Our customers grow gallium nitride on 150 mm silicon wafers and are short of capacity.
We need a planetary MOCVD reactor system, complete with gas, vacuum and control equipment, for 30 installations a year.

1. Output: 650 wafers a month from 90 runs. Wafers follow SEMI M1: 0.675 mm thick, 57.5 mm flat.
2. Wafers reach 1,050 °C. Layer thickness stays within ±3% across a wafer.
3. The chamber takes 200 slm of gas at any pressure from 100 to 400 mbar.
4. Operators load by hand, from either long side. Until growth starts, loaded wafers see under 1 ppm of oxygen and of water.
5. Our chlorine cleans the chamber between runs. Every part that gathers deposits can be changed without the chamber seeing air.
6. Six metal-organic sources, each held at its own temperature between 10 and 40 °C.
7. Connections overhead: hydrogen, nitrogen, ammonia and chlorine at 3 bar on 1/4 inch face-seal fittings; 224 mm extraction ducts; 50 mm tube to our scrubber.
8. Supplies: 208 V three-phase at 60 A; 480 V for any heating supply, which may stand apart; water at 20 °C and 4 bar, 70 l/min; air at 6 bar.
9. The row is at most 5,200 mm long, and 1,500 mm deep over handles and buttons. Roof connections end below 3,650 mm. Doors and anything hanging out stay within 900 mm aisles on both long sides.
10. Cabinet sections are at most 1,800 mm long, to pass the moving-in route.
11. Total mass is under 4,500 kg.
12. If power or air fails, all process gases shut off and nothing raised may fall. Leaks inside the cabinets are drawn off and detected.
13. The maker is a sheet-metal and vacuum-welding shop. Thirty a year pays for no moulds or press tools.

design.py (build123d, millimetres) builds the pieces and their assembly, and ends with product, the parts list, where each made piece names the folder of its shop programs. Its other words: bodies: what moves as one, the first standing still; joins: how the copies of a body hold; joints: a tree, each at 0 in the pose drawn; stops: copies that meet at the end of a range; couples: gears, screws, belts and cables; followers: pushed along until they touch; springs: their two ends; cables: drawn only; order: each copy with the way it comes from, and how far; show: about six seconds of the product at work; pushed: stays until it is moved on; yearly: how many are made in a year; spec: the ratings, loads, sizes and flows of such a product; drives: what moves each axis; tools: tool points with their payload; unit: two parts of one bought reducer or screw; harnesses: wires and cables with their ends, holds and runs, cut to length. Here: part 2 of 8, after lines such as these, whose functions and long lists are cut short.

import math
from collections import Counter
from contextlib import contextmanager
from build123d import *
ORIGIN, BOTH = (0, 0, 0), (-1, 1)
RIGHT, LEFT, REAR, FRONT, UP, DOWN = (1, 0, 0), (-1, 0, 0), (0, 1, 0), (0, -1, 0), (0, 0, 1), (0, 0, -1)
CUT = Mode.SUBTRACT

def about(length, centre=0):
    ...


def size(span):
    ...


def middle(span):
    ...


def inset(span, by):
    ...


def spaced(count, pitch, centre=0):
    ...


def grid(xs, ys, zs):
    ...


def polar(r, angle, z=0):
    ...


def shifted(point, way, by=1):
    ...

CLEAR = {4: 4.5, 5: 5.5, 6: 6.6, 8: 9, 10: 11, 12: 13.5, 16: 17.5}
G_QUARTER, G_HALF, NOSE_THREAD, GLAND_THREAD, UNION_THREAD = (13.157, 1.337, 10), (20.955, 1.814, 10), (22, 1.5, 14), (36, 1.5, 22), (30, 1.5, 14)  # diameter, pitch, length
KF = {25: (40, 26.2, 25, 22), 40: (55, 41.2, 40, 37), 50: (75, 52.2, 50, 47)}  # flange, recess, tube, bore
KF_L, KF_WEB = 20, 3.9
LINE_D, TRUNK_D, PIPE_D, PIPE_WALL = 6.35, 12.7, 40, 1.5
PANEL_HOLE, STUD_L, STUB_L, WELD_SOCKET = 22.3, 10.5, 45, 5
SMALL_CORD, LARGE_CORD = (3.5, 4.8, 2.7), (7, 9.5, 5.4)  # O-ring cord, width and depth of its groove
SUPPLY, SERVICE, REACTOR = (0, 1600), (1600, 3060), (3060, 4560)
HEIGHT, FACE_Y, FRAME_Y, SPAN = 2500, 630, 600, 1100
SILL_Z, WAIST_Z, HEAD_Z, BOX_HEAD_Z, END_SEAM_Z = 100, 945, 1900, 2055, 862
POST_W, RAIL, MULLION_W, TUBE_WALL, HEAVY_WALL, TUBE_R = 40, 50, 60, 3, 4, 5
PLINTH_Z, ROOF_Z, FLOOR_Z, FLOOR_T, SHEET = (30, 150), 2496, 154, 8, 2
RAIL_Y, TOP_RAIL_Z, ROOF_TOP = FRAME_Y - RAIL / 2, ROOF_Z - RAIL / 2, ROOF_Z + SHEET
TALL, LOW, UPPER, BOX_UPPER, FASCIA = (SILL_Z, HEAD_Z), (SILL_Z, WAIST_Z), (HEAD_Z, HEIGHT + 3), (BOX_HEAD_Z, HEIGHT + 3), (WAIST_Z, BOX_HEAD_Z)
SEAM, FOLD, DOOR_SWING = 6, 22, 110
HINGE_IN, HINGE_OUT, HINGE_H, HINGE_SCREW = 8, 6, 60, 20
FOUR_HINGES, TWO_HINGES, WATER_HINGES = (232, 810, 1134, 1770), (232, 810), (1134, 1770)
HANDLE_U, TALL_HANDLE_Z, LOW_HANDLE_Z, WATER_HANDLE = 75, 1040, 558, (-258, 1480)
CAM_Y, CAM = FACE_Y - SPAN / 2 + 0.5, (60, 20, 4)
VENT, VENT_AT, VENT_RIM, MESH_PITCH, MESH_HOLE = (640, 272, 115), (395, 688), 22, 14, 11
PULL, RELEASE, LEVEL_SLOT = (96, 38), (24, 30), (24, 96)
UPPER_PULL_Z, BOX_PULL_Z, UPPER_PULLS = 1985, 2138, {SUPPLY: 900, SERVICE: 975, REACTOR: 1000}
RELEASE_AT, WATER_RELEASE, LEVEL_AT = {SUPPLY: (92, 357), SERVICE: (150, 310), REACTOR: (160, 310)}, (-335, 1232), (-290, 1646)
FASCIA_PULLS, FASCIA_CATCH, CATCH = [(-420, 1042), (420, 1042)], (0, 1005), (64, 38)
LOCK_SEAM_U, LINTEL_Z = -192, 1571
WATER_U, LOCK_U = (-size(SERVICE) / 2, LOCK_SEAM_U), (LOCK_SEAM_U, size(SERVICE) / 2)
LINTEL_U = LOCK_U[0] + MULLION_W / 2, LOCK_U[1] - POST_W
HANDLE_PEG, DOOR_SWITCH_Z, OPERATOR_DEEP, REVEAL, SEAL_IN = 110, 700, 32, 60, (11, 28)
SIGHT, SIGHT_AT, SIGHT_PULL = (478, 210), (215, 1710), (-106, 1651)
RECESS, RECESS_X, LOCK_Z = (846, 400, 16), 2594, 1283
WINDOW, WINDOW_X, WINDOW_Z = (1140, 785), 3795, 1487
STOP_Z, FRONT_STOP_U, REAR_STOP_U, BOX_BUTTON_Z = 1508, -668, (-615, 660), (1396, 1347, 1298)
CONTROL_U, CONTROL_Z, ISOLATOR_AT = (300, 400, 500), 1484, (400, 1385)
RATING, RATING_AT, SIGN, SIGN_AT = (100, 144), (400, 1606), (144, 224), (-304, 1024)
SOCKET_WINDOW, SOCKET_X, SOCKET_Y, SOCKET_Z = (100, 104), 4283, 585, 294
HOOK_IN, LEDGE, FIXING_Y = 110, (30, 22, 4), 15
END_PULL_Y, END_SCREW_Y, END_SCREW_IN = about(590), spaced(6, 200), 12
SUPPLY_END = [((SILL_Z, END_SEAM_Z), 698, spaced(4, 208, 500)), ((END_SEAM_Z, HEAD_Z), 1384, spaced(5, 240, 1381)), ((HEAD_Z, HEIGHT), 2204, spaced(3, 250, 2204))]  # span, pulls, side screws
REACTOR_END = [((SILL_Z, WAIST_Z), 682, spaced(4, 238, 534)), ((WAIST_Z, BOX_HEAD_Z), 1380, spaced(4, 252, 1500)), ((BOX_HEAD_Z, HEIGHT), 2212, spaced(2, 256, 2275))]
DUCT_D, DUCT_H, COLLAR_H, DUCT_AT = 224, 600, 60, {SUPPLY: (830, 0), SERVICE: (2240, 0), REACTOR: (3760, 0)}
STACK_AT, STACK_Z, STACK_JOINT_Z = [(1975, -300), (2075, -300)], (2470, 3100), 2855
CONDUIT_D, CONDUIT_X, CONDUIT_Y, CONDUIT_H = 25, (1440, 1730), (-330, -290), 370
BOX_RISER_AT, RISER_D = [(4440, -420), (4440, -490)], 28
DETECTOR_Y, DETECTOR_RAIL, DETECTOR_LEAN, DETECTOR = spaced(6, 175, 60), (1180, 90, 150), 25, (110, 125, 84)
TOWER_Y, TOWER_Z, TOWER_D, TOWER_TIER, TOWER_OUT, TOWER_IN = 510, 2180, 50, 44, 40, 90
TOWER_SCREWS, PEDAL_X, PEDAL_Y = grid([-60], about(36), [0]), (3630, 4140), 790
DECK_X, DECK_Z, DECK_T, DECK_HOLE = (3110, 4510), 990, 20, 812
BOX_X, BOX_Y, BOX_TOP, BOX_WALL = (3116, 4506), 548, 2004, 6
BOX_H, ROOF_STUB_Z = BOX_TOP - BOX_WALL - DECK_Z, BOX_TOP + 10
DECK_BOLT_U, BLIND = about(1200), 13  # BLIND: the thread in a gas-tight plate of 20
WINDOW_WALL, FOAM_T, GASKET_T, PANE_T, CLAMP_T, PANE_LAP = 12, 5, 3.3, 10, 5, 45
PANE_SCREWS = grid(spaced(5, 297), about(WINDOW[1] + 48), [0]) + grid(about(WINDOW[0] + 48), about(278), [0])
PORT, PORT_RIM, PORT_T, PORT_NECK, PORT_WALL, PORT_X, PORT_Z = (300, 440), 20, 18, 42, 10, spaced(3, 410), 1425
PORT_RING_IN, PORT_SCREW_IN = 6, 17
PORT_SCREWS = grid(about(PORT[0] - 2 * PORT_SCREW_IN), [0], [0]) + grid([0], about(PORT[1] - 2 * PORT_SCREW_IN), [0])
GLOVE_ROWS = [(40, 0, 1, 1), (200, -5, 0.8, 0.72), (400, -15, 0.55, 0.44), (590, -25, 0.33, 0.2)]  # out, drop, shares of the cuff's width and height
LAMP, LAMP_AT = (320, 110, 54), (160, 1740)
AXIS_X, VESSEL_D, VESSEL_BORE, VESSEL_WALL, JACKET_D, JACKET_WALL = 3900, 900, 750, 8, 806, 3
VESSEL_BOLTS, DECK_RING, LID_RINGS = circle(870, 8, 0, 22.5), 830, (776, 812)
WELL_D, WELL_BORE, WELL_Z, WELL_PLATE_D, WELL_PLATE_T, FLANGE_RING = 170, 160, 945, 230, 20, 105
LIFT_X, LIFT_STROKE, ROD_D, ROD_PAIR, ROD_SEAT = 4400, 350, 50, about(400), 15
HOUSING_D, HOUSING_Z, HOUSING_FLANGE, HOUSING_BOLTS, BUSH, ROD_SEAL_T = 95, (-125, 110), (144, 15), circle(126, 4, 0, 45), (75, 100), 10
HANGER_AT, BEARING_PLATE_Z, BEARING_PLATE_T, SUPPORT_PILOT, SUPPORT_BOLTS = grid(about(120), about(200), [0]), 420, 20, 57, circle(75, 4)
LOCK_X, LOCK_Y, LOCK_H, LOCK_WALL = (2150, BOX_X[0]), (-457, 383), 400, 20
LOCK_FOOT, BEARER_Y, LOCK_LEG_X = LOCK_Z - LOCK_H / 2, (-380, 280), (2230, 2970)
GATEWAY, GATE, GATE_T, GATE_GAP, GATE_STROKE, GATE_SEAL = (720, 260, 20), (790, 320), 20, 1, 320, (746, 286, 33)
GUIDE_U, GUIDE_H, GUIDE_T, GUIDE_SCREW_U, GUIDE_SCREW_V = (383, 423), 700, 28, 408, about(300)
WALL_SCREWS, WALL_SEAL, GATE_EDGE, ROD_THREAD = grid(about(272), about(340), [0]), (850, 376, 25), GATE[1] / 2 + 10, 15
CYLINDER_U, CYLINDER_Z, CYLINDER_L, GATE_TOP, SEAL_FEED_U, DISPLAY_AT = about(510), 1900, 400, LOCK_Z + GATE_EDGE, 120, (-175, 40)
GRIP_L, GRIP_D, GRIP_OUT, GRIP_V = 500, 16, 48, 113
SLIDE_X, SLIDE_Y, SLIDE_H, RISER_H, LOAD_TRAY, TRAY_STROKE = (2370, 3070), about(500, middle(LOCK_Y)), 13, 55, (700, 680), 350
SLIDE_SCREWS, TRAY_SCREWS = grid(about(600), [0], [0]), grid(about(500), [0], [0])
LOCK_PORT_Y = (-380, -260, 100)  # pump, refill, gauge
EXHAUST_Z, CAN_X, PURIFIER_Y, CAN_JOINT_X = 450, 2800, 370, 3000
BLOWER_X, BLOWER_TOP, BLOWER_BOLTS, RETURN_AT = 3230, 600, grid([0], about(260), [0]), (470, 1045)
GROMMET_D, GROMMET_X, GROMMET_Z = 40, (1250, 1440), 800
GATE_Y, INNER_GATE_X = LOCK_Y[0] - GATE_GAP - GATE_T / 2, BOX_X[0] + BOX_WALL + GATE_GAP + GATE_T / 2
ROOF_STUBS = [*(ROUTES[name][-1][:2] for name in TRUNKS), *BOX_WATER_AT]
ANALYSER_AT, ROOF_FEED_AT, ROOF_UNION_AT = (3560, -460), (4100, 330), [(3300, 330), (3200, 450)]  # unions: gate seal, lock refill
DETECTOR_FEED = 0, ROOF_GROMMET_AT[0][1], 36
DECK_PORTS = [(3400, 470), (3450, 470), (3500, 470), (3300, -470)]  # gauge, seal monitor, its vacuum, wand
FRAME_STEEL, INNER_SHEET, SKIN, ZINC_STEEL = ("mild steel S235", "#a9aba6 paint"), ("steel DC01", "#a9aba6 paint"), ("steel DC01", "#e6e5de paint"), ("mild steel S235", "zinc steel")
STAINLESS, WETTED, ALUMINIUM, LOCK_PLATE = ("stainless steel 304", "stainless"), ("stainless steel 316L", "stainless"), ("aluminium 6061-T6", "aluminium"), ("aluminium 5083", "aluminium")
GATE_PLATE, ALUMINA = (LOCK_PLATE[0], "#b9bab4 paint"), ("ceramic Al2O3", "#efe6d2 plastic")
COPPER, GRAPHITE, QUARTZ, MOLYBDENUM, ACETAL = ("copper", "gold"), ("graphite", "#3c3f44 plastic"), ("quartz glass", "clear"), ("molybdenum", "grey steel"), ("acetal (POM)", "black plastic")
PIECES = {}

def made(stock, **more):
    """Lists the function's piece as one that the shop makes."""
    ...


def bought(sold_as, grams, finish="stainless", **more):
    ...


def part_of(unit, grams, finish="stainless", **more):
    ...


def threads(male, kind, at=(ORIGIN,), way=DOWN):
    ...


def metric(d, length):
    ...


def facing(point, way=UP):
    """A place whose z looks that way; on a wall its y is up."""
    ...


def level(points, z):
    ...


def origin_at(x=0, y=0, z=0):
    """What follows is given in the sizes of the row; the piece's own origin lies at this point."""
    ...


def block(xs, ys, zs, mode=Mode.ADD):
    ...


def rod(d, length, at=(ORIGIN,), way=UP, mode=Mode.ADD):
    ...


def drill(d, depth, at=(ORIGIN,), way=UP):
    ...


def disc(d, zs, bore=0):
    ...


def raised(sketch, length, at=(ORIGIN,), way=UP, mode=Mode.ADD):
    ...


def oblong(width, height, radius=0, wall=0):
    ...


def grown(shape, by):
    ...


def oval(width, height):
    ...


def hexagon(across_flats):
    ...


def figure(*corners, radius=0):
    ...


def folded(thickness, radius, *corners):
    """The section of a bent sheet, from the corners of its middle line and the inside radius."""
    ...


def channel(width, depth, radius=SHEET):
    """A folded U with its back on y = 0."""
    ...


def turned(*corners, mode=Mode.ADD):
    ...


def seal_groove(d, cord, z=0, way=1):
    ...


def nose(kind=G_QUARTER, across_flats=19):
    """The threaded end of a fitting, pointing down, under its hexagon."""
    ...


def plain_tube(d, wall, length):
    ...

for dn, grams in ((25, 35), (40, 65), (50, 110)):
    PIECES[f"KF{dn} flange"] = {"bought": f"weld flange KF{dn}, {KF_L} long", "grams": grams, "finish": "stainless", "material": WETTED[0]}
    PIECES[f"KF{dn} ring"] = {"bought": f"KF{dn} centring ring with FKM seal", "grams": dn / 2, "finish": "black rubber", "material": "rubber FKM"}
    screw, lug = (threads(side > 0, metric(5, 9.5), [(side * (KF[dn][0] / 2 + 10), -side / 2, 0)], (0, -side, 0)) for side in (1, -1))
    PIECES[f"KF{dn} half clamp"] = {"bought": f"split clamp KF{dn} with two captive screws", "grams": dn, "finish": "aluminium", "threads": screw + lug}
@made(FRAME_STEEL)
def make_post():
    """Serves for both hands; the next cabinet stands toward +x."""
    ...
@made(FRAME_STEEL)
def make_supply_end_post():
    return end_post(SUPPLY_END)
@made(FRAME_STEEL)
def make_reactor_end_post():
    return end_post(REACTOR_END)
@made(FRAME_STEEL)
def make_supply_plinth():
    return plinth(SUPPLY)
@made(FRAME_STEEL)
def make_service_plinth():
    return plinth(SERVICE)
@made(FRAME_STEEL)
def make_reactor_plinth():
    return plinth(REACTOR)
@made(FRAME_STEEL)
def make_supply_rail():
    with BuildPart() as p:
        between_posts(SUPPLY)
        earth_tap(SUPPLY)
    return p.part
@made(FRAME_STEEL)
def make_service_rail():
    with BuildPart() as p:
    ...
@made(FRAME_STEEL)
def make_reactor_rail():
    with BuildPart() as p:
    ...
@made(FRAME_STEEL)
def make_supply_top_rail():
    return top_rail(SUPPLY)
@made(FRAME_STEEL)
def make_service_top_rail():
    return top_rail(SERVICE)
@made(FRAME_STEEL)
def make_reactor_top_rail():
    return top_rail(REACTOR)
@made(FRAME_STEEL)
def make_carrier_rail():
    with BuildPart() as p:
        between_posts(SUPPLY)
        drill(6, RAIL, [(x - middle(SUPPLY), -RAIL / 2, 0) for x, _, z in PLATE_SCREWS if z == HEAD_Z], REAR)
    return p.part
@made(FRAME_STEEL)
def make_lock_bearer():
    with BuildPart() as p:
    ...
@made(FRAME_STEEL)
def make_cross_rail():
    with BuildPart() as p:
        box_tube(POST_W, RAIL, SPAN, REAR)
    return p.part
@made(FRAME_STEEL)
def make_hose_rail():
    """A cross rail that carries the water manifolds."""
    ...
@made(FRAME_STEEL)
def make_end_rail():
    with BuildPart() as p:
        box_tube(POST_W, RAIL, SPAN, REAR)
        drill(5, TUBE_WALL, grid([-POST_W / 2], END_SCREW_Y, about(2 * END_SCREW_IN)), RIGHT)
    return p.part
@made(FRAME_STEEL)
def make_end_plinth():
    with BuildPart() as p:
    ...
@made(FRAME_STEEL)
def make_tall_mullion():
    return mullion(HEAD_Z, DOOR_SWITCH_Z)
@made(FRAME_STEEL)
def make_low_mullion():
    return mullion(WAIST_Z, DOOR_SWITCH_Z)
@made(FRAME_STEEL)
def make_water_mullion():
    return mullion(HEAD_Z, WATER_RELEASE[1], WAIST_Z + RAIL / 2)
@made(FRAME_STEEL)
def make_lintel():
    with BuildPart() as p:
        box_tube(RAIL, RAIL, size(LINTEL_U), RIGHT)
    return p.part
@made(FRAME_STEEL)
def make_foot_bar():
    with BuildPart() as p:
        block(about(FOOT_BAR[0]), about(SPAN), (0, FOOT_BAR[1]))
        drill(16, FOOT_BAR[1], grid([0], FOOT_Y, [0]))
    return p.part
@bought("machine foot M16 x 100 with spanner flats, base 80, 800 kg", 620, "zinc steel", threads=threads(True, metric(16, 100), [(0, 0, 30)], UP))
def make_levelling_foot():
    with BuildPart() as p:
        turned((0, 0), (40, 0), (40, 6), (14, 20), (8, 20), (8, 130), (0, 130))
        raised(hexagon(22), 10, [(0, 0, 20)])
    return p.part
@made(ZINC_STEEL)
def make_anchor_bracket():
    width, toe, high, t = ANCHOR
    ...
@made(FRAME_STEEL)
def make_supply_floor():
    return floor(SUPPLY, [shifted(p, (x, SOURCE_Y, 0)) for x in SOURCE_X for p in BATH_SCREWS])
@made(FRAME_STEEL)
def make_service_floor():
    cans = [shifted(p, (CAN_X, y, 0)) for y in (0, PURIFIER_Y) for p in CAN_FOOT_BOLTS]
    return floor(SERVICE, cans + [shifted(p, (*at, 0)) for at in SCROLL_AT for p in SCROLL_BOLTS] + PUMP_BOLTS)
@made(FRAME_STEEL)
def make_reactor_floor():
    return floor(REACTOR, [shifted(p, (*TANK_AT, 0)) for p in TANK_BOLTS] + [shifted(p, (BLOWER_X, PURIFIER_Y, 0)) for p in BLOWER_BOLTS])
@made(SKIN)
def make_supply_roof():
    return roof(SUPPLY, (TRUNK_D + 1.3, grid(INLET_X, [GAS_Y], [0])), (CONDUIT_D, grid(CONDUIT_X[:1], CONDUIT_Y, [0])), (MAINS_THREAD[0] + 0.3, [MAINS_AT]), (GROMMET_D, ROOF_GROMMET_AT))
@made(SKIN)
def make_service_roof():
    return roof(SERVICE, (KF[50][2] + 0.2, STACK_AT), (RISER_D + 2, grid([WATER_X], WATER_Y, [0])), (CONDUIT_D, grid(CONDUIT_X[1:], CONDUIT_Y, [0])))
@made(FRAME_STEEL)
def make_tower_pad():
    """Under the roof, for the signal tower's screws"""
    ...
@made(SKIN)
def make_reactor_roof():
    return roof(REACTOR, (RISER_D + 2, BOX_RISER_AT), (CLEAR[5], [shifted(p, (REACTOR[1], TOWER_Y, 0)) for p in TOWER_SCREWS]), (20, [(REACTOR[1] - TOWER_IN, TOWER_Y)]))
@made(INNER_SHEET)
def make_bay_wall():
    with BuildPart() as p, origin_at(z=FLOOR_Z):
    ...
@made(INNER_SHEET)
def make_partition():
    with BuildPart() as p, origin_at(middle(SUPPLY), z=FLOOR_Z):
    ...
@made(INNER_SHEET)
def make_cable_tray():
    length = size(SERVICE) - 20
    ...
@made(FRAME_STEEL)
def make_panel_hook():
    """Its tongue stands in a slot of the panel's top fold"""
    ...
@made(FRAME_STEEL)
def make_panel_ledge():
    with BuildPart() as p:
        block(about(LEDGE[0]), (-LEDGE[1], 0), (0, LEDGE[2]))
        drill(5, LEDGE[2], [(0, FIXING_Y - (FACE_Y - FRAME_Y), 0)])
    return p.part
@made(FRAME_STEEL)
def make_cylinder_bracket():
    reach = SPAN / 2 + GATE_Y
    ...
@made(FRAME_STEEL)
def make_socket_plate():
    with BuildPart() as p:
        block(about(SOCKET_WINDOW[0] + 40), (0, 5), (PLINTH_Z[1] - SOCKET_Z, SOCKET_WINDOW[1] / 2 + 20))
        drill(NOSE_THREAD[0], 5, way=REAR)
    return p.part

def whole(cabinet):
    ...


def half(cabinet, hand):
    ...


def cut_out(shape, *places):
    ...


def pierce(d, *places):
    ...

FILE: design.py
@contextmanager
def pan(us, zs):
    """A sheet between these seams with its four edges folded back. Inside the block, places are (u, height)."""
    width, height, corner = size(us) - SEAM, size(zs) - SEAM, 2 * SHEET
    for turn, across, along in ((0, width, height), (90, height, width)):
        with Locations(Rot(0, turn, 0)):
            raised(channel(across, FOLD), along - 2 * corner, [(0, 0, corner - along / 2)])
    with origin_at(middle(us), z=middle(zs)):
        yield


def handle_place(zs):
    return HANDLE_U, TALL_HANDLE_Z if zs == TALL else LOW_HANDLE_Z


def latch_holes(handle, release):
    pierce(PANEL_HOLE, handle)
    pierce(10.3, (handle[0], handle[1] - HANDLE_PEG))
    cut_out(grown(RELEASE, -3), release)


@contextmanager
def door(cabinet, hand, zs):
    """The left (-1) or right (1) door of a pair; the right one has the latch."""
    with pan(half(cabinet, hand), zs):
        pierce(CLEAR[6], *[(hand * (size(cabinet) / 2 - HINGE_SCREW), z) for z in (FOUR_HINGES if zs == TALL else TWO_HINGES)])
        if hand > 0:
            latch_holes(handle_place(zs), RELEASE_AT[cabinet])
        if cabinet == SUPPLY:
            cut_out(grown(VENT, 4 - VENT_RIM), (hand * VENT_AT[0], VENT_AT[1]))
        yield


def plain_door(cabinet, hand, zs):
    with BuildPart() as p, door(cabinet, hand, zs):
        return p.part


@made(SKIN)
def make_vent_door():
    return plain_door(SUPPLY, -1, TALL)


@made(SKIN)
def make_gas_door():
    return plain_door(SUPPLY, 1, TALL)


@made(SKIN)
def make_switch_door():
    with BuildPart() as p, door(SUPPLY, 1, TALL):
        pierce(PANEL_HOLE, ISOLATOR_AT, *[(u, CONTROL_Z) for u in CONTROL_U])
    return p.part


@made(SKIN)
def make_pump_door():
    return plain_door(SERVICE, -1, LOW)


@made(SKIN)
def make_pump_latch_door():
    return plain_door(SERVICE, 1, LOW)


@made(SKIN)
def make_service_door():
    return plain_door(SERVICE, -1, TALL)


@made(SKIN)
def make_service_latch_door():
    return plain_door(SERVICE, 1, TALL)


@made(SKIN)
def make_drive_door():
    return plain_door(REACTOR, -1, LOW)


@made(SKIN)
def make_drive_latch_door():
    with BuildPart() as p, door(REACTOR, 1, LOW):
        cut_out((*SOCKET_WINDOW, 3), (SOCKET_X - middle(REACTOR), SOCKET_Z))
    return p.part


@made(SKIN)
def make_heater_door():
    with BuildPart() as p, door(REACTOR, -1, LOW):
        cut_out((*SOCKET_WINDOW, 3), (middle(REACTOR) - SOCKET_X, SOCKET_Z))
    return p.part


@made(SKIN)
def make_heater_latch_door():
    return plain_door(REACTOR, 1, LOW)


@made(SKIN)
def make_water_door():
    with BuildPart() as p, pan(WATER_U, (WAIST_Z, HEAD_Z)):
        pierce(CLEAR[6], *[(WATER_U[0] + HINGE_SCREW, z) for z in WATER_HINGES])
        latch_holes(WATER_HANDLE, WATER_RELEASE)
        cut_out(grown(LEVEL_SLOT, -3), LEVEL_AT)
    return p.part


@contextmanager
def hung_panel(us, zs):
    """It hangs on two hooks by its top fold, and is screwed to a ledge through the bottom one."""
    with pan(us, zs):
        raised(oblong(8, 5.6, 1), SHEET, grid(inset(us, HOOK_IN), [FIXING_Y], [zs[1] - SEAM / 2]), DOWN, CUT)
        drill(CLEAR[5], SHEET, [(middle(us), FIXING_Y, zs[0] + SEAM / 2)])
        yield


def upper_pulls(cabinet):
    return [(u, BOX_PULL_Z if cabinet == REACTOR else UPPER_PULL_Z) for u in about(UPPER_PULLS[cabinet])]


def upper_panel(cabinet, zs):
    with BuildPart() as p, hung_panel(whole(cabinet), zs):
        cut_out(grown(PULL, -3), *upper_pulls(cabinet))
    return p.part


@made(SKIN)
def make_supply_upper_panel():
    return upper_panel(SUPPLY, UPPER)


@made(SKIN)
def make_service_upper_panel():
    return upper_panel(SERVICE, UPPER)


@made(SKIN)
def make_reactor_upper_panel():
    return upper_panel(REACTOR, BOX_UPPER)


@made(SKIN)
def make_sight_panel():
    with BuildPart() as p, hung_panel(LOCK_U, (LINTEL_Z, HEAD_Z)):
        cut_out((*SIGHT, 3), SIGHT_AT)
        cut_out(grown(PULL, -3), SIGHT_PULL)
    return p.part


@made(("acrylic", "clear"))
def make_sight_pane():
    with BuildPart() as p:
        raised(oblong(*grown(SIGHT, 15), 5), 3)
    return p.part


@made(SKIN)
def make_recess_panel():
    with BuildPart() as p, hung_panel(LOCK_U, (WAIST_Z, LINTEL_Z)):
        cut_out(RECESS, (RECESS_X - middle(SERVICE), LOCK_Z))
    return p.part


@made(SKIN)
def make_recess_liner():
    """Sill and cheeks of the recess; the top is open for the gate's grip."""
    with BuildPart() as p:
        raised(channel(RECESS[0] + 2 * SHEET, RECESS[1] + 30, RECESS[2]), FACE_Y + LOCK_Y[0] - GUIDE_T - 12, way=REAR)
    return p.part


def fascia(side, buttons):
    with BuildPart() as p, hung_panel(whole(REACTOR), FASCIA):
        cut_out((*WINDOW, SHEET), (side * (middle(REACTOR) - WINDOW_X), WINDOW_Z))
        cut_out(grown(PULL, -3), *FASCIA_PULLS)
        cut_out(grown(CATCH, -3), FASCIA_CATCH)
        pierce(PANEL_HOLE, *buttons)
    return p.part


@made(SKIN)
def make_front_fascia():
    return fascia(-1, [(FRONT_STOP_U, z) for z in (STOP_Z, *BOX_BUTTON_Z)])


@made(SKIN)
def make_rear_fascia():
    return fascia(1, [(u, STOP_Z) for u in REAR_STOP_U])


@made(SKIN)
def make_window_reveal():
    """Half of the lining between fascia and pane."""
    with BuildPart() as p:
        raised(channel(WINDOW[0] + 2 * SHEET, WINDOW[1] / 2 + SHEET - 0.5), REVEAL, [(0, 0, -WINDOW[1] / 2 - SHEET)], REAR)
    return p.part


def end_screws(zs, sides):
    rows = [z for z in (zs[0] + END_SCREW_IN, min(zs[1] - END_SCREW_IN, TOP_RAIL_Z + END_SCREW_IN)) if z > PLINTH_Z[1]]
    return [(u, z) for u in END_SCREW_Y for z in rows] + [(u, z) for u in about(2 * RAIL_Y) for z in sides]


def end_panel(zs, pull_z, sides):
    with BuildPart() as p:
        raised(oblong(2 * FRAME_Y, size(zs) - 4, 2), SHEET, way=REAR)
        with origin_at(z=middle(zs)):
            cut_out(grown(PULL, -3), *[(u, pull_z) for u in END_PULL_Y])
            pierce(CLEAR[5], *end_screws(zs, sides))
    return p.part


@made(SKIN)
def make_supply_lower_end_panel():
    return end_panel(*SUPPLY_END[0])


@made(SKIN)
def make_supply_middle_end_panel():
    return end_panel(*SUPPLY_END[1])


@made(SKIN)
def make_supply_upper_end_panel():
    return end_panel(*SUPPLY_END[2])


@made(SKIN)
def make_reactor_lower_end_panel():
    return end_panel(*REACTOR_END[0])


@made(SKIN)
def make_reactor_middle_end_panel():
    return end_panel(*REACTOR_END[1])


@made(SKIN)
def make_reactor_upper_end_panel():
    return end_panel(*REACTOR_END[2])


@made((STAINLESS[0], "grey steel"))
def make_vent_mesh():
    width, height, radius = grown(VENT, -VENT_RIM - 2)
    rows = spaced(19, MESH_PITCH * math.sin(math.radians(60)))
    places = [(x, y) for k, y in enumerate(rows) for x in spaced(42 + k % 2, MESH_PITCH)]
    inside = [(x, y) for x, y in places if math.hypot(max(abs(x) - width / 2 + radius, 0), max(abs(y) - height / 2 + radius, 0)) < radius]
    hole = Rot(0, 0, 30) * hexagon(MESH_HOLE).wire()
    with BuildPart() as p:
        extrude(Face(oblong(*VENT).wire(), [Pos(x, y) * hole for x, y in inside]), 1)
    return p.part


@bought("EPDM edge trim, vulcanised to an oval frame 640 x 272", 210, "black rubber", material="rubber EPDM")
def make_vent_rim():
    with BuildPart() as p:
        raised(oblong(*VENT, VENT_RIM), 5)
        chamfer(p.edges().group_by(Axis.Z)[-1], 3)
        raised(oblong(*grown(VENT, 4 - VENT_RIM), 4), SHEET, way=DOWN)
    return p.part


@made(ALUMINIUM)
def make_rating_plate():
    with BuildPart() as p:
        raised(oblong(*RATING, 3), 1)
    return p.part


@made(("acrylic", "clear"))
def make_sign_holder():
    with BuildPart() as p:
        raised(oblong(*SIGN, 4), 3)
    return p.part


def snap_in(shape, deep):
    """A moulded cup with a rim, and two barbs that catch behind the sheet."""
    width, height = grown(shape, -3.1)
    with BuildPart() as p:
        raised(oblong(*shape), 2)
        raised(oblong(width, height), deep, way=DOWN)
        raised(figure((-height / 2 - 0.6, -SHEET), (-height / 2, -SHEET - 4), (height / 2, -SHEET - 4), (height / 2 + 0.6, -SHEET)), width / 2, [(-width / 4, 0, 0)], RIGHT)
        raised(oblong(width - 3, height - 3), deep + 0.5, [(0, 0, 2)], DOWN, CUT)
    return p.part


@bought("snap-in flush pull 96 x 38", 18, "black plastic", material="PA6")
def make_flush_pull():
    return snap_in(PULL, 20)


@bought("snap-in flush pull 64 x 38", 13, "black plastic", material="PA6")
def make_short_pull():
    return snap_in(CATCH, 20)


@bought("snap-in cover 24 x 30 for a test opening", 3, "black plastic", material="PA6")
def make_test_cover():
    return snap_in(RELEASE, 8)


@bought("snap-in sight slot 24 x 96, smoked", 7, "black plastic", material="PC")
def make_sight_slot():
    return snap_in(LEVEL_SLOT, 8)


@bought("external cabinet hinge 60, die-cast, with a stop at 110 degrees", 45, "black paint", material="zinc")
def make_frame_leaf():
    """The origin lies on the cabinet's edge, in the plane of the doors."""
    deep = FACE_Y - FRAME_Y
    with BuildPart() as p:
        raised(figure((0.3, -HINGE_OUT), (2.5, -HINGE_OUT), (2.5, deep - 3), (27, deep - 3), (27, deep), (0.3, deep)), HINGE_H, [(0, 0, -HINGE_H / 2)])
        block((0.3, HINGE_IN), about(8, -HINGE_OUT), about(HINGE_H))
        rod(11, HINGE_H, [(HINGE_IN, -HINGE_OUT, -HINGE_H / 2)])
        block((0, 20), (-15, 0), about(HINGE_H / 2 + 0.4), CUT)
        rod(5, HINGE_H, [(HINGE_IN, -HINGE_OUT, -HINGE_H / 2)])
        drill(CLEAR[6], 3, [(HINGE_SCREW, deep, 0)], FRONT)
    return p.part


@part_of("Frame leaf", 55, "black paint", material="zinc", threads=threads(False, metric(6, 9), [(HINGE_SCREW, 0, 0)], FRONT))
def make_door_leaf():
    with BuildPart() as p:
        block((HINGE_IN + 7, 28), (-10, 0), about(HINGE_H))
        block((HINGE_IN, 20), (-10, 0), about(HINGE_H / 2))
        rod(11, HINGE_H / 2, [(HINGE_IN, -HINGE_OUT, -HINGE_H / 4)])
        drill(5.1, HINGE_H, [(HINGE_IN, -HINGE_OUT, -HINGE_H / 2)])
        drill(6, 9, [(HINGE_SCREW, 0, 0)], FRONT)
    return p.part


def make_door_seal(width, height):
    """The room that the hollow profile takes when the latch has squeezed it by a fifth"""
    with BuildPart() as p:
        raised(oblong(width, height, 0, 8), FACE_Y - FRAME_Y - SHEET)
    return p.part


@bought("cabinet lever handle 164 with quarter-turn spindle and detents", 150, "black plastic", threads=threads(True, NOSE_THREAD))
def make_handle_housing():
    with BuildPart() as p:
        raised(oblong(34, 164, 12), 9, [(0, -58, 0)])
        chamfer(p.edges().group_by(Axis.Z)[-1], 2)
        rod(NOSE_THREAD[0], NOSE_THREAD[2], way=DOWN)
        rod(10, 5, [(0, -HANDLE_PEG, 0)], DOWN)
        drill(14.1, 40, [(0, 0, -20)])
    return p.part


@part_of("Handle housing", 170, "black plastic", threads=threads(False, metric(5, 12), [(0, 0, -CAM_Y - CAM[2])], UP))
def make_handle_lever():
    with BuildPart() as p:
        raised(figure((14, 9.2), (14, 24), (-30, 26), (-122, 19), (-122, 9.2), radius=3), 22, [(-11, 0, 0)], RIGHT)
        disc(14, (-CAM_Y, 10))
        raised(oblong(8, 8, 1), CAM[2] - 0.2, [(0, 0, -CAM_Y)], DOWN)
        drill(5, 12, [(0, 0, -CAM_Y - CAM[2])])
    return p.part


@made(ZINC_STEEL)
def make_latch_cam():
    reach, width, t = CAM
    with BuildPart() as p:
        raised(oblong(reach + width / 2, width, 6), t, [(reach / 2 - width / 4, 0, 0)])
        raised(oblong(8.2, 8.2, 0.5), t, mode=CUT)
    return p.part


@made(SKIN)
def make_door_tab():
    """Reaches from a left door behind the fold of the latched one"""
    with BuildPart() as p:
        raised(oblong(18, 80, 2), SHEET)
    return p.part


@bought("ring nut M22 x 1.5", 6, "black plastic", threads=threads(False, (*NOSE_THREAD[:2], 6), way=UP))
def make_ring_nut():
    with BuildPart() as p:
        raised(hexagon(27), 6)
        drill(NOSE_THREAD[0], 6)
    return p.part


def operator_body():
    """What a 22 mm control has behind the panel: its thread and its contacts."""
    rod(NOSE_THREAD[0], NOSE_THREAD[2], way=DOWN)
    rod(19, OPERATOR_DEEP, way=DOWN)


def push_button(legend):
    with BuildPart() as p:
        operator_body()
        turned((0, 0), (15, 0), (15, 8), (12, 10), (11, 13), (0, 14))
        if legend:
            raised(oblong(30, 45, 2), 2, [(0, 22, 0)])
    return p.part


@bought("illuminated push button 22 mm, green, 24 V", 40, "#27d69a plastic", threads=threads(True, NOSE_THREAD))
def make_green_button():
    return push_button(False)


@bought("push button 22 mm, red, with legend holder, 24 V", 40, "#5a2022 plastic", threads=threads(True, NOSE_THREAD))
def make_red_button():
    return push_button(True)


@bought("push button 22 mm, black, 24 V", 40, "black plastic", threads=threads(True, NOSE_THREAD))
def make_black_button():
    return push_button(False)


@bought("self-adhesive legend holder 30 x 28", 2, "black plastic", material="ABS")
def make_legend_holder():
    with BuildPart() as p:
        raised(oblong(30, 28, 2), 2)
    return p.part


@bought("key switch 22 mm with legend holder, 24 V", 70, "black plastic", threads=threads(True, NOSE_THREAD))
def make_key_switch():
    with BuildPart() as p:
        add(push_button(True))
        raised(oblong(22, 28, 7), 2.5, [(-1.25, 0, 26)], RIGHT)
    return p.part


@bought("emergency stop 22 mm with yellow collar, two break contacts, turn to release", 70, "#f0c419 plastic", threads=threads(True, NOSE_THREAD))
def make_stop_collar():
    with BuildPart() as p:
        operator_body()
        turned((0, 0), (38, 0), (38, 2), (18, 3), (16, 22), (0, 22))
    return p.part


@part_of("Stop collar", 15, "#d8262c plastic")
def make_stop_mushroom():
    with BuildPart() as p:
        turned((0, 22), (11, 22), (11, 30), (20, 32), (20, 42), (14, 47), (0, 48))
    return p.part


@part_of("Stop collar", 35, "clear")
def make_stop_guard():
    """An accessory that the rear stops have"""
    with BuildPart() as p:
        turned((36, 2), (38, 2), (38, 48), (46, 56), (44, 57), (36, 49))
    return p.part


@bought("door-coupling rotary handle for a main breaker, with detents, lockable", 110, "black plastic", threads=threads(True, NOSE_THREAD))
def make_isolator_plate():
    with BuildPart() as p:
        raised(oblong(72, 72, 8), 12)
        rod(NOSE_THREAD[0], NOSE_THREAD[2], way=DOWN)
        drill(16.1, 40, [(0, 0, -20)])
    return p.part


@part_of("Isolator plate", 60, "black plastic")
def make_isolator_knob():
    with BuildPart() as p:
        disc(62, (12.2, 22))
        raised(oblong(16, 70, 6), 22, [(0, 0, 22)])
        disc(16, (-30, 13))
        raised(oblong(20, 6.2), 12, [(0, 0, -30)], mode=CUT)
    return p.part


@bought("inductive safety door switch, two channels, 24 V, socket M12", 90, "#f0c419 plastic")
def make_door_switch():
    """Lies on the mullion's side, with its face 2 behind the door"""
    with BuildPart() as p:
        block((RAIL_Y - FACE_Y + SHEET + 2, RAIL / 2), about(44), (0, 20))
        drill(CLEAR[5], 20, grid([0], about(30), [0]))
    return p.part


@bought("panel socket M12, 5 poles at both ends, body M22", 35, "black plastic", threads=threads(True, NOSE_THREAD))
def make_pedal_socket():
    with BuildPart() as p:
        nose(NOSE_THREAD, 27)
    return p.part


@bought("triple foot switch for box pressure and indexing, 24 V", 1900, "#8d908c paint")
def make_pedal_base():
    with BuildPart() as p:
        raised(figure((-100, 0), (100, 0), (100, 60), (40, 60), (30, 14), (-100, 14), radius=3), 320, [(-160, 0, 0)], RIGHT)
    return p.part


@part_of("Pedal base", 200, "black rubber")
def make_pedals():
    with BuildPart() as p:
        raised(figure((-104, 14), (28, 14), (28, 56), (-30, 50), (-104, 28), radius=5), 80, grid(spaced(3, 108, -40), [0], [0]), RIGHT)
        rod(10, 290, [(-145, 15, 35)], RIGHT)
    return p.part


# ======== On the roof


@made(SKIN)
def make_duct_collar():
    return plain_tube(DUCT_D - 2, SHEET, COLLAR_H)


@bought("folded-seam duct 224 x 600, galvanised", 2300, "zinc steel", material="galvanised steel DX51D")
def make_duct():
    with BuildPart() as p:
        rod(DUCT_D, DUCT_H)
        rod(DUCT_D + 4, 6, grid([0], [0], spaced(5, 115, DUCT_H / 2)))
        drill(DUCT_D - 1.8, DUCT_H)
    return p.part


@made(WETTED)
def make_stack_pipe():
    return plain_tube(KF[50][2], PIPE_WALL, STACK_JOINT_Z - KF_WEB / 2 - KF_L - STACK_Z[0])


@made(WETTED)
def make_stack_extension():
    return plain_tube(KF[50][2], PIPE_WALL, STACK_Z[1] - STACK_JOINT_Z - KF_L)


@made(WETTED)
def make_stack_reducer():
    with BuildPart() as p:
        disc(KF[50][2], (-3, 0), KF[25][3])
    return p.part


@bought("corrugated conduit 25 with two snap-in ends", 160, "black plastic", material="PA6")
def make_conduit():
    reach = size(CONDUIT_X) / 2
    with BuildPart() as p:
        with BuildLine(Plane.XZ) as path:
            FilletPolyline((-reach, -8), (-reach, CONDUIT_H), (reach, CONDUIT_H), (reach, -8), radius=reach - 5)
        with BuildSketch(Plane((-reach, 0, -8))):
            Circle(CONDUIT_D / 2 - 0.1)
            Circle(CONDUIT_D / 2 - 1.6, mode=CUT)
        sweep(path=path.wire())
        with Locations(*grid(about(2 * reach), [0], [0])):
            turned((12, 0), (17, 0), (17, 25), (12, 25))
            turned((12, -7), (13, -SHEET), (12, -SHEET))
    return p.part


def detector_seat():
    """On the outer face of the rail's leaning leg, at its middle."""
    _, upstand, leg = DETECTOR_RAIL
    return Pos(SHEET / 2, 0, upstand) * Rot(0, -DETECTOR_LEAN, 0) * facing((-SHEET / 2, 0, leg / 2), LEFT)


@made(INNER_SHEET)
def make_detector_rail():
    length, upstand, leg = DETECTOR_RAIL
    knee = SHEET / 2, upstand
    with BuildPart() as p:
        raised(folded(SHEET, SHEET, (60, SHEET / 2), (SHEET / 2, SHEET / 2), knee, shifted(knee, polar(leg, 90 + DETECTOR_LEAN))), length, [(0, length / 2, 0)], FRONT)
        drill(GROMMET_D, SHEET, [DETECTOR_FEED], RIGHT)
    return p.part


@bought("gas detector for hydrogen, ammonia or chlorine with display, for the 35 mm rail, 24 V 5 W, bus sockets M8", 860, "#b4b6b2 plastic", material="ABS")
def make_gas_detector():
    width, height, depth = DETECTOR
    with BuildPart() as p:
        raised(oblong(width, height, 6), depth - 6, [(0, 0, 2)])
        raised(oblong(width - 8, height - 8, 4), 4, [(0, 0, depth)], DOWN)
        raised(oblong(56, 30, 2), 1, [(0, 22, depth)], DOWN, CUT)
        rail_slot(width)
    return p.part


@bought("signal tower 50, four tiers, hanging on its bracket, 24 V 6 W, socket M12", 520, "#d5d6d2 plastic")
def make_signal_tower():
    with BuildPart() as p:
        block((-TOWER_IN - 30, TOWER_OUT), about(TOWER_D), (0, 4))
        block((-TOWER_IN - 12, TOWER_OUT), about(20), (0, 20))
        rod(TOWER_D, ROOF_TOP + 24 - TOWER_Z - 4 * TOWER_TIER, [(TOWER_OUT, 0, 24)], DOWN)
        rod(16, 12, [(-TOWER_IN, 0, 0)], DOWN)
        drill(CLEAR[5], 4, TOWER_SCREWS)
    return p.part


def make_tier():
    with BuildPart() as p:
        rod(TOWER_D, TOWER_TIER)
        chamfer(p.edges().filter_by(GeomType.CIRCLE), 1.5)
    return p.part


TIERS = {"Blue tier": "#1746b8", "Green tier": "#14b85a", "Amber tier": "#e08a12", "Red tier": "#c21f1f"}
PIECES.update({name: {"bought": PIECES["Signal tower"]["bought"], "grams": 50, "finish": f"{colour} plastic"} for name, colour in TIERS.items()})


# ======== Glovebox


@made(STAINLESS, threads=threads(False, metric(10, BLIND), [shifted(p, (LIFT_X - AXIS_X, 0, -DECK_T)) for p in HANGER_AT], UP))
def make_deck():
    """Inside the walls its screw holes are blind."""
    with BuildPart() as p, origin_at(AXIS_X, z=DECK_T):
        block(DECK_X, about(2 * FRAME_Y - 10), (0, DECK_T))
        drill(CLEAR[8], DECK_T, grid([middle(REACTOR) + u for u in DECK_BOLT_U], about(2 * RAIL_Y), [0]))
        drill(PIPE_D, DECK_T, [(BLOWER_X, PURIFIER_Y, 0)])
        drill(G_QUARTER[0], DECK_T, level(DECK_PORTS, 0))
        with Locations((AXIS_X, 0, 0)):
            drill(DECK_HOLE, DECK_T)
            drill(10, BLIND, level(VESSEL_BOLTS, DECK_T), DOWN)
        with Locations((LIFT_X, 0, 0)):
            drill(10, BLIND, HANGER_AT)
        with Locations(*grid([LIFT_X], ROD_PAIR, [0])):
            drill(HOUSING_D, DECK_T)
            drill(8, BLIND, level(HOUSING_BOLTS, DECK_T), DOWN)
            seal_groove(FLANGE_RING, SMALL_CORD, DECK_T, -1)
    return p.part


def gate_holes(guide_d, screw_d, thickness):
    """The gateway, and the holes for the guides and screws round it; in the lock's plates these are blind."""
    raised(oblong(*GATEWAY), thickness, mode=CUT)
    drill(guide_d, BLIND + 1, grid(about(2 * GUIDE_SCREW_U), GUIDE_SCREW_V, [thickness]), DOWN)
    if screw_d:
        drill(screw_d, BLIND, level(WALL_SCREWS, thickness), DOWN)


@made(STAINLESS)
def make_lock_wall():
    """Lies with its inner face up."""
    with BuildPart() as p, origin_at(y=DECK_Z):
        block(about(2 * BOX_Y), (DECK_Z, DECK_Z + BOX_H), (0, BOX_WALL))
        with Locations((middle(LOCK_Y), LOCK_Z)):
            gate_holes(CLEAR[8], CLEAR[5], BOX_WALL)
            with Locations(*level(WALL_SCREWS, BOX_WALL)):
                CounterSinkHole(CLEAR[5] / 2, 5.6, BOX_WALL, 90)
        raised(oblong(*LAMP), BOX_WALL, [(*LAMP_AT, 0)], mode=CUT)
        drill(5, BOX_WALL, grid(about(LAMP[0] + 30, LAMP_AT[0]), LAMP_AT[1:], [0]))
        drill(KF[40][3], BOX_WALL, [(*RETURN_AT, 0)])
    return p.part


@made(STAINLESS)
def make_end_wall():
    with BuildPart() as p:
        block(about(2 * BOX_Y), (0, BOX_H), (0, BOX_WALL))
    return p.part

def window_wall(side):
    """Lies with its outer face up; the holes for the pane's screws are blind."""
    with BuildPart() as p:
        with origin_at(side * (middle(BOX_X) - WINDOW_X), WINDOW_Z):
            block(about(size(BOX_X) - 2 * BOX_WALL), (DECK_Z, DECK_Z + BOX_H), (-WINDOW_WALL, 0))
        raised(oblong(*WINDOW, 20), WINDOW_WALL, way=DOWN, mode=CUT)
        drill(6, 8, PANE_SCREWS, DOWN)
    return p.part


@made(STAINLESS)
def make_front_wall():
    return window_wall(-1)


@made(STAINLESS)
def make_rear_wall():
    return window_wall(1)


@made(STAINLESS)
def make_box_roof():
    with BuildPart() as p, origin_at(middle(BOX_X)):
        block((DECK_X[0], BOX_X[1]), about(2 * BOX_Y), (0, BOX_WALL))
        drill(TRUNK_D, BOX_WALL, level(ROOF_STUBS, 0))
        drill(G_QUARTER[0], BOX_WALL, level([ANALYSER_AT, ROOF_FEED_AT, *ROOF_UNION_AT], 0))
        drill(G_HALF[0], BOX_WALL, level(BOX_RISER_AT, 0))
        drill(NOSE_THREAD[0], BOX_WALL, [(INNER_GATE_X, middle(LOCK_Y), 0)])
    return p.part


def window_ring(thickness):
    with BuildPart() as p:
        raised(oblong(*grown(WINDOW, PANE_LAP), PANE_LAP + 10, PANE_LAP), thickness)
        drill(CLEAR[6], thickness, PANE_SCREWS)
    return p.part


@made(("foam", "black rubber"))
def make_pane_gasket():
    """Closed-cell EPDM, which the pane squeezes by a third."""
    return window_ring(FOAM_T)


@made(STAINLESS)
def make_pane_frame():
    return window_ring(CLAMP_T)


@made(("PC", "clear"))
def make_pane():
    with BuildPart() as p:
        raised(oblong(*grown(WINDOW, PANE_LAP), PANE_LAP + 10), PANE_T)
        drill(CLEAR[6], PANE_T, PANE_SCREWS)
        with Locations(*grid(PORT_X, [PORT_Z - WINDOW_Z], [0])):
            raised(oval(*grown(PORT, -PORT_RIM - PORT_WALL)), PANE_T, mode=CUT)
            drill(CLEAR[5], PANE_T, PORT_SCREWS)
    return p.part


def port_cord(width):
    return oval(*grown(PORT, width / 2 - PORT_RING_IN)) - oval(*grown(PORT, -width / 2 - PORT_RING_IN))


@made(ACETAL)
def make_glove_port():
    """Its ring runs outside the screws, whose holes are blind."""
    with BuildPart() as p:
        raised(oval(*PORT), PORT_T)
        raised(oval(*grown(PORT, -PORT_RIM)), PORT_T + PORT_NECK)
        raised(oval(*grown(PORT, -PORT_RIM - PORT_WALL)), PORT_T + PORT_NECK, mode=CUT)
        raised(port_cord(SMALL_CORD[1]), SMALL_CORD[2], mode=CUT)
        drill(5, 12, PORT_SCREWS)
    return p.part


@bought("O-ring EPDM 355 x 3.5", 12, "black rubber", material="rubber EPDM")
def make_port_ring():
    with BuildPart() as p:
        raised(port_cord(SMALL_CORD[0]), SMALL_CORD[2])
    return p.part


@bought("butyl glovebox glove, 800 long, for an oval port 260 x 400", 330, "#14161c rubber", material="rubber")
def make_glove():
    """Blown outward by the box's pressure."""
    cuff, (wrist, drop, *_) = grown(PORT, -PORT_RIM), GLOVE_ROWS[-1]
    arm = [(z, y, cuff[0] * wide, cuff[1] * high) for z, y, wide, high in GLOVE_ROWS]
    palm = [(wrist, drop, *grown(arm[-1][2:], 2)), (wrist + 45, drop, 84, 112), (wrist + 95, drop, 66, 128), (wrist + 130, drop, 34, 118)]
    with BuildPart() as p:
        raised(oval(*grown(cuff, 2)) - oval(*cuff), arm[0][0])
        for wall, mode in ((2, Mode.ADD), (0, CUT)):
            loft([Pos(0, y, z) * oval(*grown(section, wall)) for z, y, *section in arm], mode=mode)
        loft([Pos(0, y, z) * oval(*section) for z, y, *section in palm])
        for y, root, spread, length in ((-44, 110, 14, 72), (-15, 110, 4, 90), (15, 110, -4, 96), (44, 110, -12, 86), (36, 40, -48, 88)):
            with Locations(Pos(0, drop + y, wrist + root) * Rot(spread, 0, 0)):
                turned((0, 0), (13.5, 0), (12, length - 9), (8, length - 2), (0, length))
    return p.part


@bought("oval band clip 260 x 400 for a glove", 90, "black paint", flexible=True)
def make_glove_clip():
    with BuildPart() as p:
        raised(oval(*grown(PORT, 2.8 - PORT_RIM)) - oval(*grown(PORT, 2 - PORT_RIM)), 12)
    return p.part


@bought("glovebox lamp, three spots behind an oval glass, flange with its seal, 24 V 18 W", 1400)
def make_box_lamp():
    with BuildPart() as p:
        raised(oblong(*grown(LAMP, -0.3)), BOX_WALL)
        raised(oblong(*grown(LAMP, 25)), 4, way=DOWN)
        raised(oblong(*LAMP), 50, way=DOWN)
        drill(CLEAR[5], 4, grid(about(LAMP[0] + 30), [0], [0]), DOWN)
        raised(oblong(*grown(LAMP, -12)), BOX_WALL, mode=CUT)
    return p.part


@part_of("Box lamp", 50, "#fff6e0 plastic")
def make_lamp_glass():
    with BuildPart() as p:
        raised(oblong(*grown(LAMP, -12)), BOX_WALL / 2)
        rod(70, BOX_WALL, grid(spaced(3, 100), [0], [0]))
    return p.part


@bought("particle filter H13, 60 m3/h, in a weld-on stainless holder", 450, material=STAINLESS[0])
def make_box_filter():
    with BuildPart() as p:
        turned((18.5, 0), (20, 0), (20, 20), (45, 20), (45, 60), (18.5, 60))
    return p.part


def instrument(d, length):
    """A round sensor or valve on a G1/4 nose."""
    with BuildPart() as p:
        nose()
        disc(d, (8, length))
        chamfer(p.edges().sort_by(Axis.Z)[-1], 2)
    return p.part


@bought("oxygen, moisture and pressure transmitter for gloveboxes, 0.1 ppm, G1/4, 24 V 8 W", 650, "#2f5f9e paint", threads=threads(True, G_QUARTER))
def make_box_analyser():
    return instrument(70, 110)


@bought("gas-tight feedthrough G1/4, M12 with 4 poles at both ends", 40, threads=threads(True, (*G_QUARTER[:2], DECK_T + 4)))
def make_signal_feedthrough():
    with BuildPart() as p:
        nose((*G_QUARTER[:2], DECK_T + 4))
    return p.part


@bought("bulkhead union G1/4, push-in at both ends", 45, threads=threads(True, (*G_QUARTER[:2], DECK_T + 4)))
def make_wall_union():
    with BuildPart() as p:
        nose((*G_QUARTER[:2], DECK_T + 4))
        drill(6, DECK_T + 12, [(0, 0, 8)], DOWN)
    return p.part


@bought("bulkhead vacuum valve G1/4 with a holder for the wand, opens as the wand is taken", 140, threads=threads(True, (*G_QUARTER[:2], DECK_T + 4)))
def make_wand_valve():
    with BuildPart() as p:
        nose((*G_QUARTER[:2], DECK_T + 4))
        disc(30, (8, 80))
        drill(14.4, 40, [(0, 0, 40)])
    return p.part


@bought("vacuum wand for 150 mm wafers, PEEK tip", 60, "black plastic")
def make_wand():
    with BuildPart() as p:
        rod(14, 140)
        rod(4, 190)
        raised(oblong(30, 45, 6), 4, [(0, -2, 205)], REAR)
    return p.part


@bought("solenoid valve G1/2 with weld end 28, shut without current, 24 V 8 W", 700, material=STAINLESS[0], threads=threads(True, G_HALF))
def make_box_valve():
    with BuildPart() as p:
        nose(G_HALF, 30)
        block(about(40), about(40), (8, 60))
        rod(RISER_D, 70, [(0, 0, 60)])
        rod(32, 65, [(0, 0, 34)], LEFT)
    return p.part


@made(STAINLESS)
def make_box_riser():
    return plain_tube(RISER_D, PIPE_WALL, 1150)


# ======== Load lock


def lock_plate(xs, ys):
    block(about(size(xs)), about(size(ys)), (0, LOCK_WALL))


@made(LOCK_PLATE)
def make_lock_floor():
    with BuildPart() as p:
        lock_plate(inset(LOCK_X, LOCK_WALL), inset(LOCK_Y, LOCK_WALL))
    return p.part


@made(LOCK_PLATE)
def make_lock_roof():
    return make_lock_floor()


@bought("vacuum solenoid valve G1/2 with hose tail, shut without current, 24 V 8 W", 650, threads=threads(True, G_HALF))
def make_lock_valve():
    return make_box_valve()


@made(LOCK_PLATE)
def make_lock_back():
    with BuildPart() as p:
        lock_plate(inset(LOCK_X, LOCK_WALL), about(LOCK_H))
    return p.part


@made(LOCK_PLATE)
def make_lock_side():
    with BuildPart() as p:
        lock_plate(LOCK_Y, about(LOCK_H))
        drill(G_HALF[0], LOCK_WALL, [(y - middle(LOCK_Y), 0, 0) for y in LOCK_PORT_Y[:2]])
        drill(G_QUARTER[0], LOCK_WALL, [(LOCK_PORT_Y[2] - middle(LOCK_Y), 0, 0)])
    return p.part


@made(LOCK_PLATE)
def make_outer_gate_frame():
    with BuildPart() as p:
        with Locations((middle(LOCK_X) - RECESS_X, 0)):
            lock_plate(inset(LOCK_X, LOCK_WALL), about(LOCK_H))
        gate_holes(8, 0, LOCK_WALL)
    return p.part


def gate_cord(width, line=GATE_SEAL):
    return oblong(*grown(line, width / 2), width)


@made(LOCK_PLATE)
def make_inner_gate_frame():
    """One ring inside the screws holds the lock's vacuum, one outside them the box's nitrogen."""
    with BuildPart() as p:
        lock_plate(inset(LOCK_Y, -LOCK_WALL), about(LOCK_H))
        gate_holes(8, 5, LOCK_WALL)
        for line in (GATE_SEAL, WALL_SEAL):
            raised(gate_cord(SMALL_CORD[1], line), SMALL_CORD[2], [(0, 0, LOCK_WALL)], DOWN, CUT)
    return p.part


@bought("O-ring FKM 635 x 3.5", 36, "black rubber", material="rubber FKM")
def make_lock_ring():
    with BuildPart() as p:
        raised(gate_cord(SMALL_CORD[0]), SMALL_CORD[2], way=DOWN)
    return p.part


@bought("O-ring FKM 765 x 3.5", 43, "black rubber", material="rubber FKM")
def make_wall_ring():
    with BuildPart() as p:
        raised(gate_cord(SMALL_CORD[0], WALL_SEAL), SMALL_CORD[2], way=DOWN)
    return p.part


@made(LOCK_PLATE)
def make_lock_rib():
    with BuildPart() as p:
        block(about(size(LOCK_X) - 4 * LOCK_WALL), about(LOCK_WALL), (0, 50))
    return p.part


@made(LOCK_PLATE)
def make_lock_leg():
    with BuildPart() as p:
        rod(40, LOCK_FOOT - WAIST_Z - RAIL / 2)
        drill(10, 24)
    return p.part


@made(LOCK_PLATE)
def make_riser_block():
    with BuildPart() as p:
        block(about(size(SLIDE_X)), about(LOCK_WALL), (0, RISER_H))
        drill(5, 14, level(SLIDE_SCREWS, RISER_H), DOWN)
    return p.part


@bought("stainless ball slide 700, travel 350, dry running, with end stops and a detent", 700)
def make_slide_rail():
    with BuildPart() as p:
        block(about(size(SLIDE_X)), about(36), (0, SLIDE_H - 2))
        raised(figure((-15, 4), (15, 4), (11, SLIDE_H - 2), (-11, SLIDE_H - 2)), size(SLIDE_X), [(-size(SLIDE_X) / 2, 0, 0)], RIGHT, CUT)
        with Locations(*level(SLIDE_SCREWS, 4)):
            CounterSinkHole(CLEAR[5] / 2, 5.6, 4, 90)
    return p.part


@part_of("Slide rail", 450, threads=threads(False, metric(5, 7), level(TRAY_SCREWS, SLIDE_H)))
def make_slide_runner():
    with BuildPart() as p:
        raised(figure((-14.8, 4.1), (14.8, 4.1), (10.9, SLIDE_H - 2), (10.9, SLIDE_H), (-10.9, SLIDE_H), (-10.9, SLIDE_H - 2)), size(SLIDE_X), [(-size(SLIDE_X) / 2, 0, 0)], RIGHT)
        drill(12, SLIDE_H, SLIDE_SCREWS)
        drill(5, 7, level(TRAY_SCREWS, SLIDE_H), DOWN)
    return p.part


@made(STAINLESS)
def make_tray():
    """Takes the susceptor, or wafer boxes."""
    length, width = LOAD_TRAY
    with BuildPart() as p:
        raised(channel(width, 20), length, [(-length / 2, 0, 0)], RIGHT)
        raised(oblong(30, 110, 14), SHEET, [(length / 2 - 35, 0, 0)], mode=CUT)
        with Locations(*grid([0], about(size(SLIDE_Y)), [0])):
            drill(CLEAR[5], SHEET, TRAY_SCREWS)
    return p.part


@made(GATE_PLATE)
def make_gate():
    """Lies with its sealing face down."""
    with BuildPart() as p:
        raised(oblong(*GATE, 6), GATE_T, grid([0], (0, GATE_EDGE - GATE[1] / 2), [0]))
        raised(gate_cord(10), 8, mode=CUT)
        drill(10, ROD_THREAD + 3, grid((0, *CYLINDER_U), [GATE_EDGE], [GATE_T / 2]), FRONT)
        drill(3, GATE_EDGE - GATE_SEAL[1] / 2, [(SEAL_FEED_U, GATE_EDGE, 5)], FRONT)
    return p.part


@bought("inflatable seal 10 x 8, endless 2000, with hose tail, 2 bar", 150, "black rubber", material="rubber FKM")
def make_gate_seal():
    with BuildPart() as p:
        raised(gate_cord(10), 8)
    return p.part


@made(ALUMINIUM)
def make_gate_guide():
    """The right one; turned end for end it is the left one."""
    with BuildPart() as p, origin_at(GUIDE_SCREW_U):
        block(GUIDE_U, about(GUIDE_H), (0, GUIDE_T))
        block((0, GATE[0] / 2 + 0.3), about(GUIDE_H), (0, GATE_GAP + GATE_T + 0.2), CUT)
        drill(CLEAR[8], GUIDE_T, grid([GUIDE_SCREW_U], [s * (v - (GUIDE_H - LOCK_H) / 2) for v in GUIDE_SCREW_V for s in BOTH], [0]))
    return p.part


@made(GATE_PLATE)
def make_grip_bracket():
    with BuildPart() as p:
        raised(figure((0, 14), (0, -110), (10, -110), (GRIP_OUT + 14, -12), (GRIP_OUT + 14, 14)), 8, [(0, 0, -4)])
        drill(GRIP_D + 0.3, 8, [(GRIP_OUT, 0, -4)])
    return p.part


@made(GATE_PLATE)
def make_grip_bar():
    with BuildPart() as p:
        disc(GRIP_D, about(GRIP_L))
    return p.part


@made(INNER_SHEET)
def make_gate_shield():
    """Keeps fingers from the raised gate when the sight panel is off."""
    with BuildPart() as p:
        raised(oblong(size(LINTEL_U) - 20, HEAD_Z - LINTEL_Z - RAIL, 3), SHEET)
        drill(PANEL_HOLE, SHEET, [(*DISPLAY_AT, 0)])
    return p.part


@bought("vacuum display for a 22 mm hole, 24 V 2 W, socket M8", 180, "#234a73 plastic", threads=threads(True, NOSE_THREAD))
def make_lock_display():
    with BuildPart() as p:
        raised(oblong(90, 100, 5), 34)
        raised(oblong(64, 40, 2), 1, [(0, 15, 33)], mode=CUT)
        rod(NOSE_THREAD[0], NOSE_THREAD[2], way=DOWN)
    return p.part
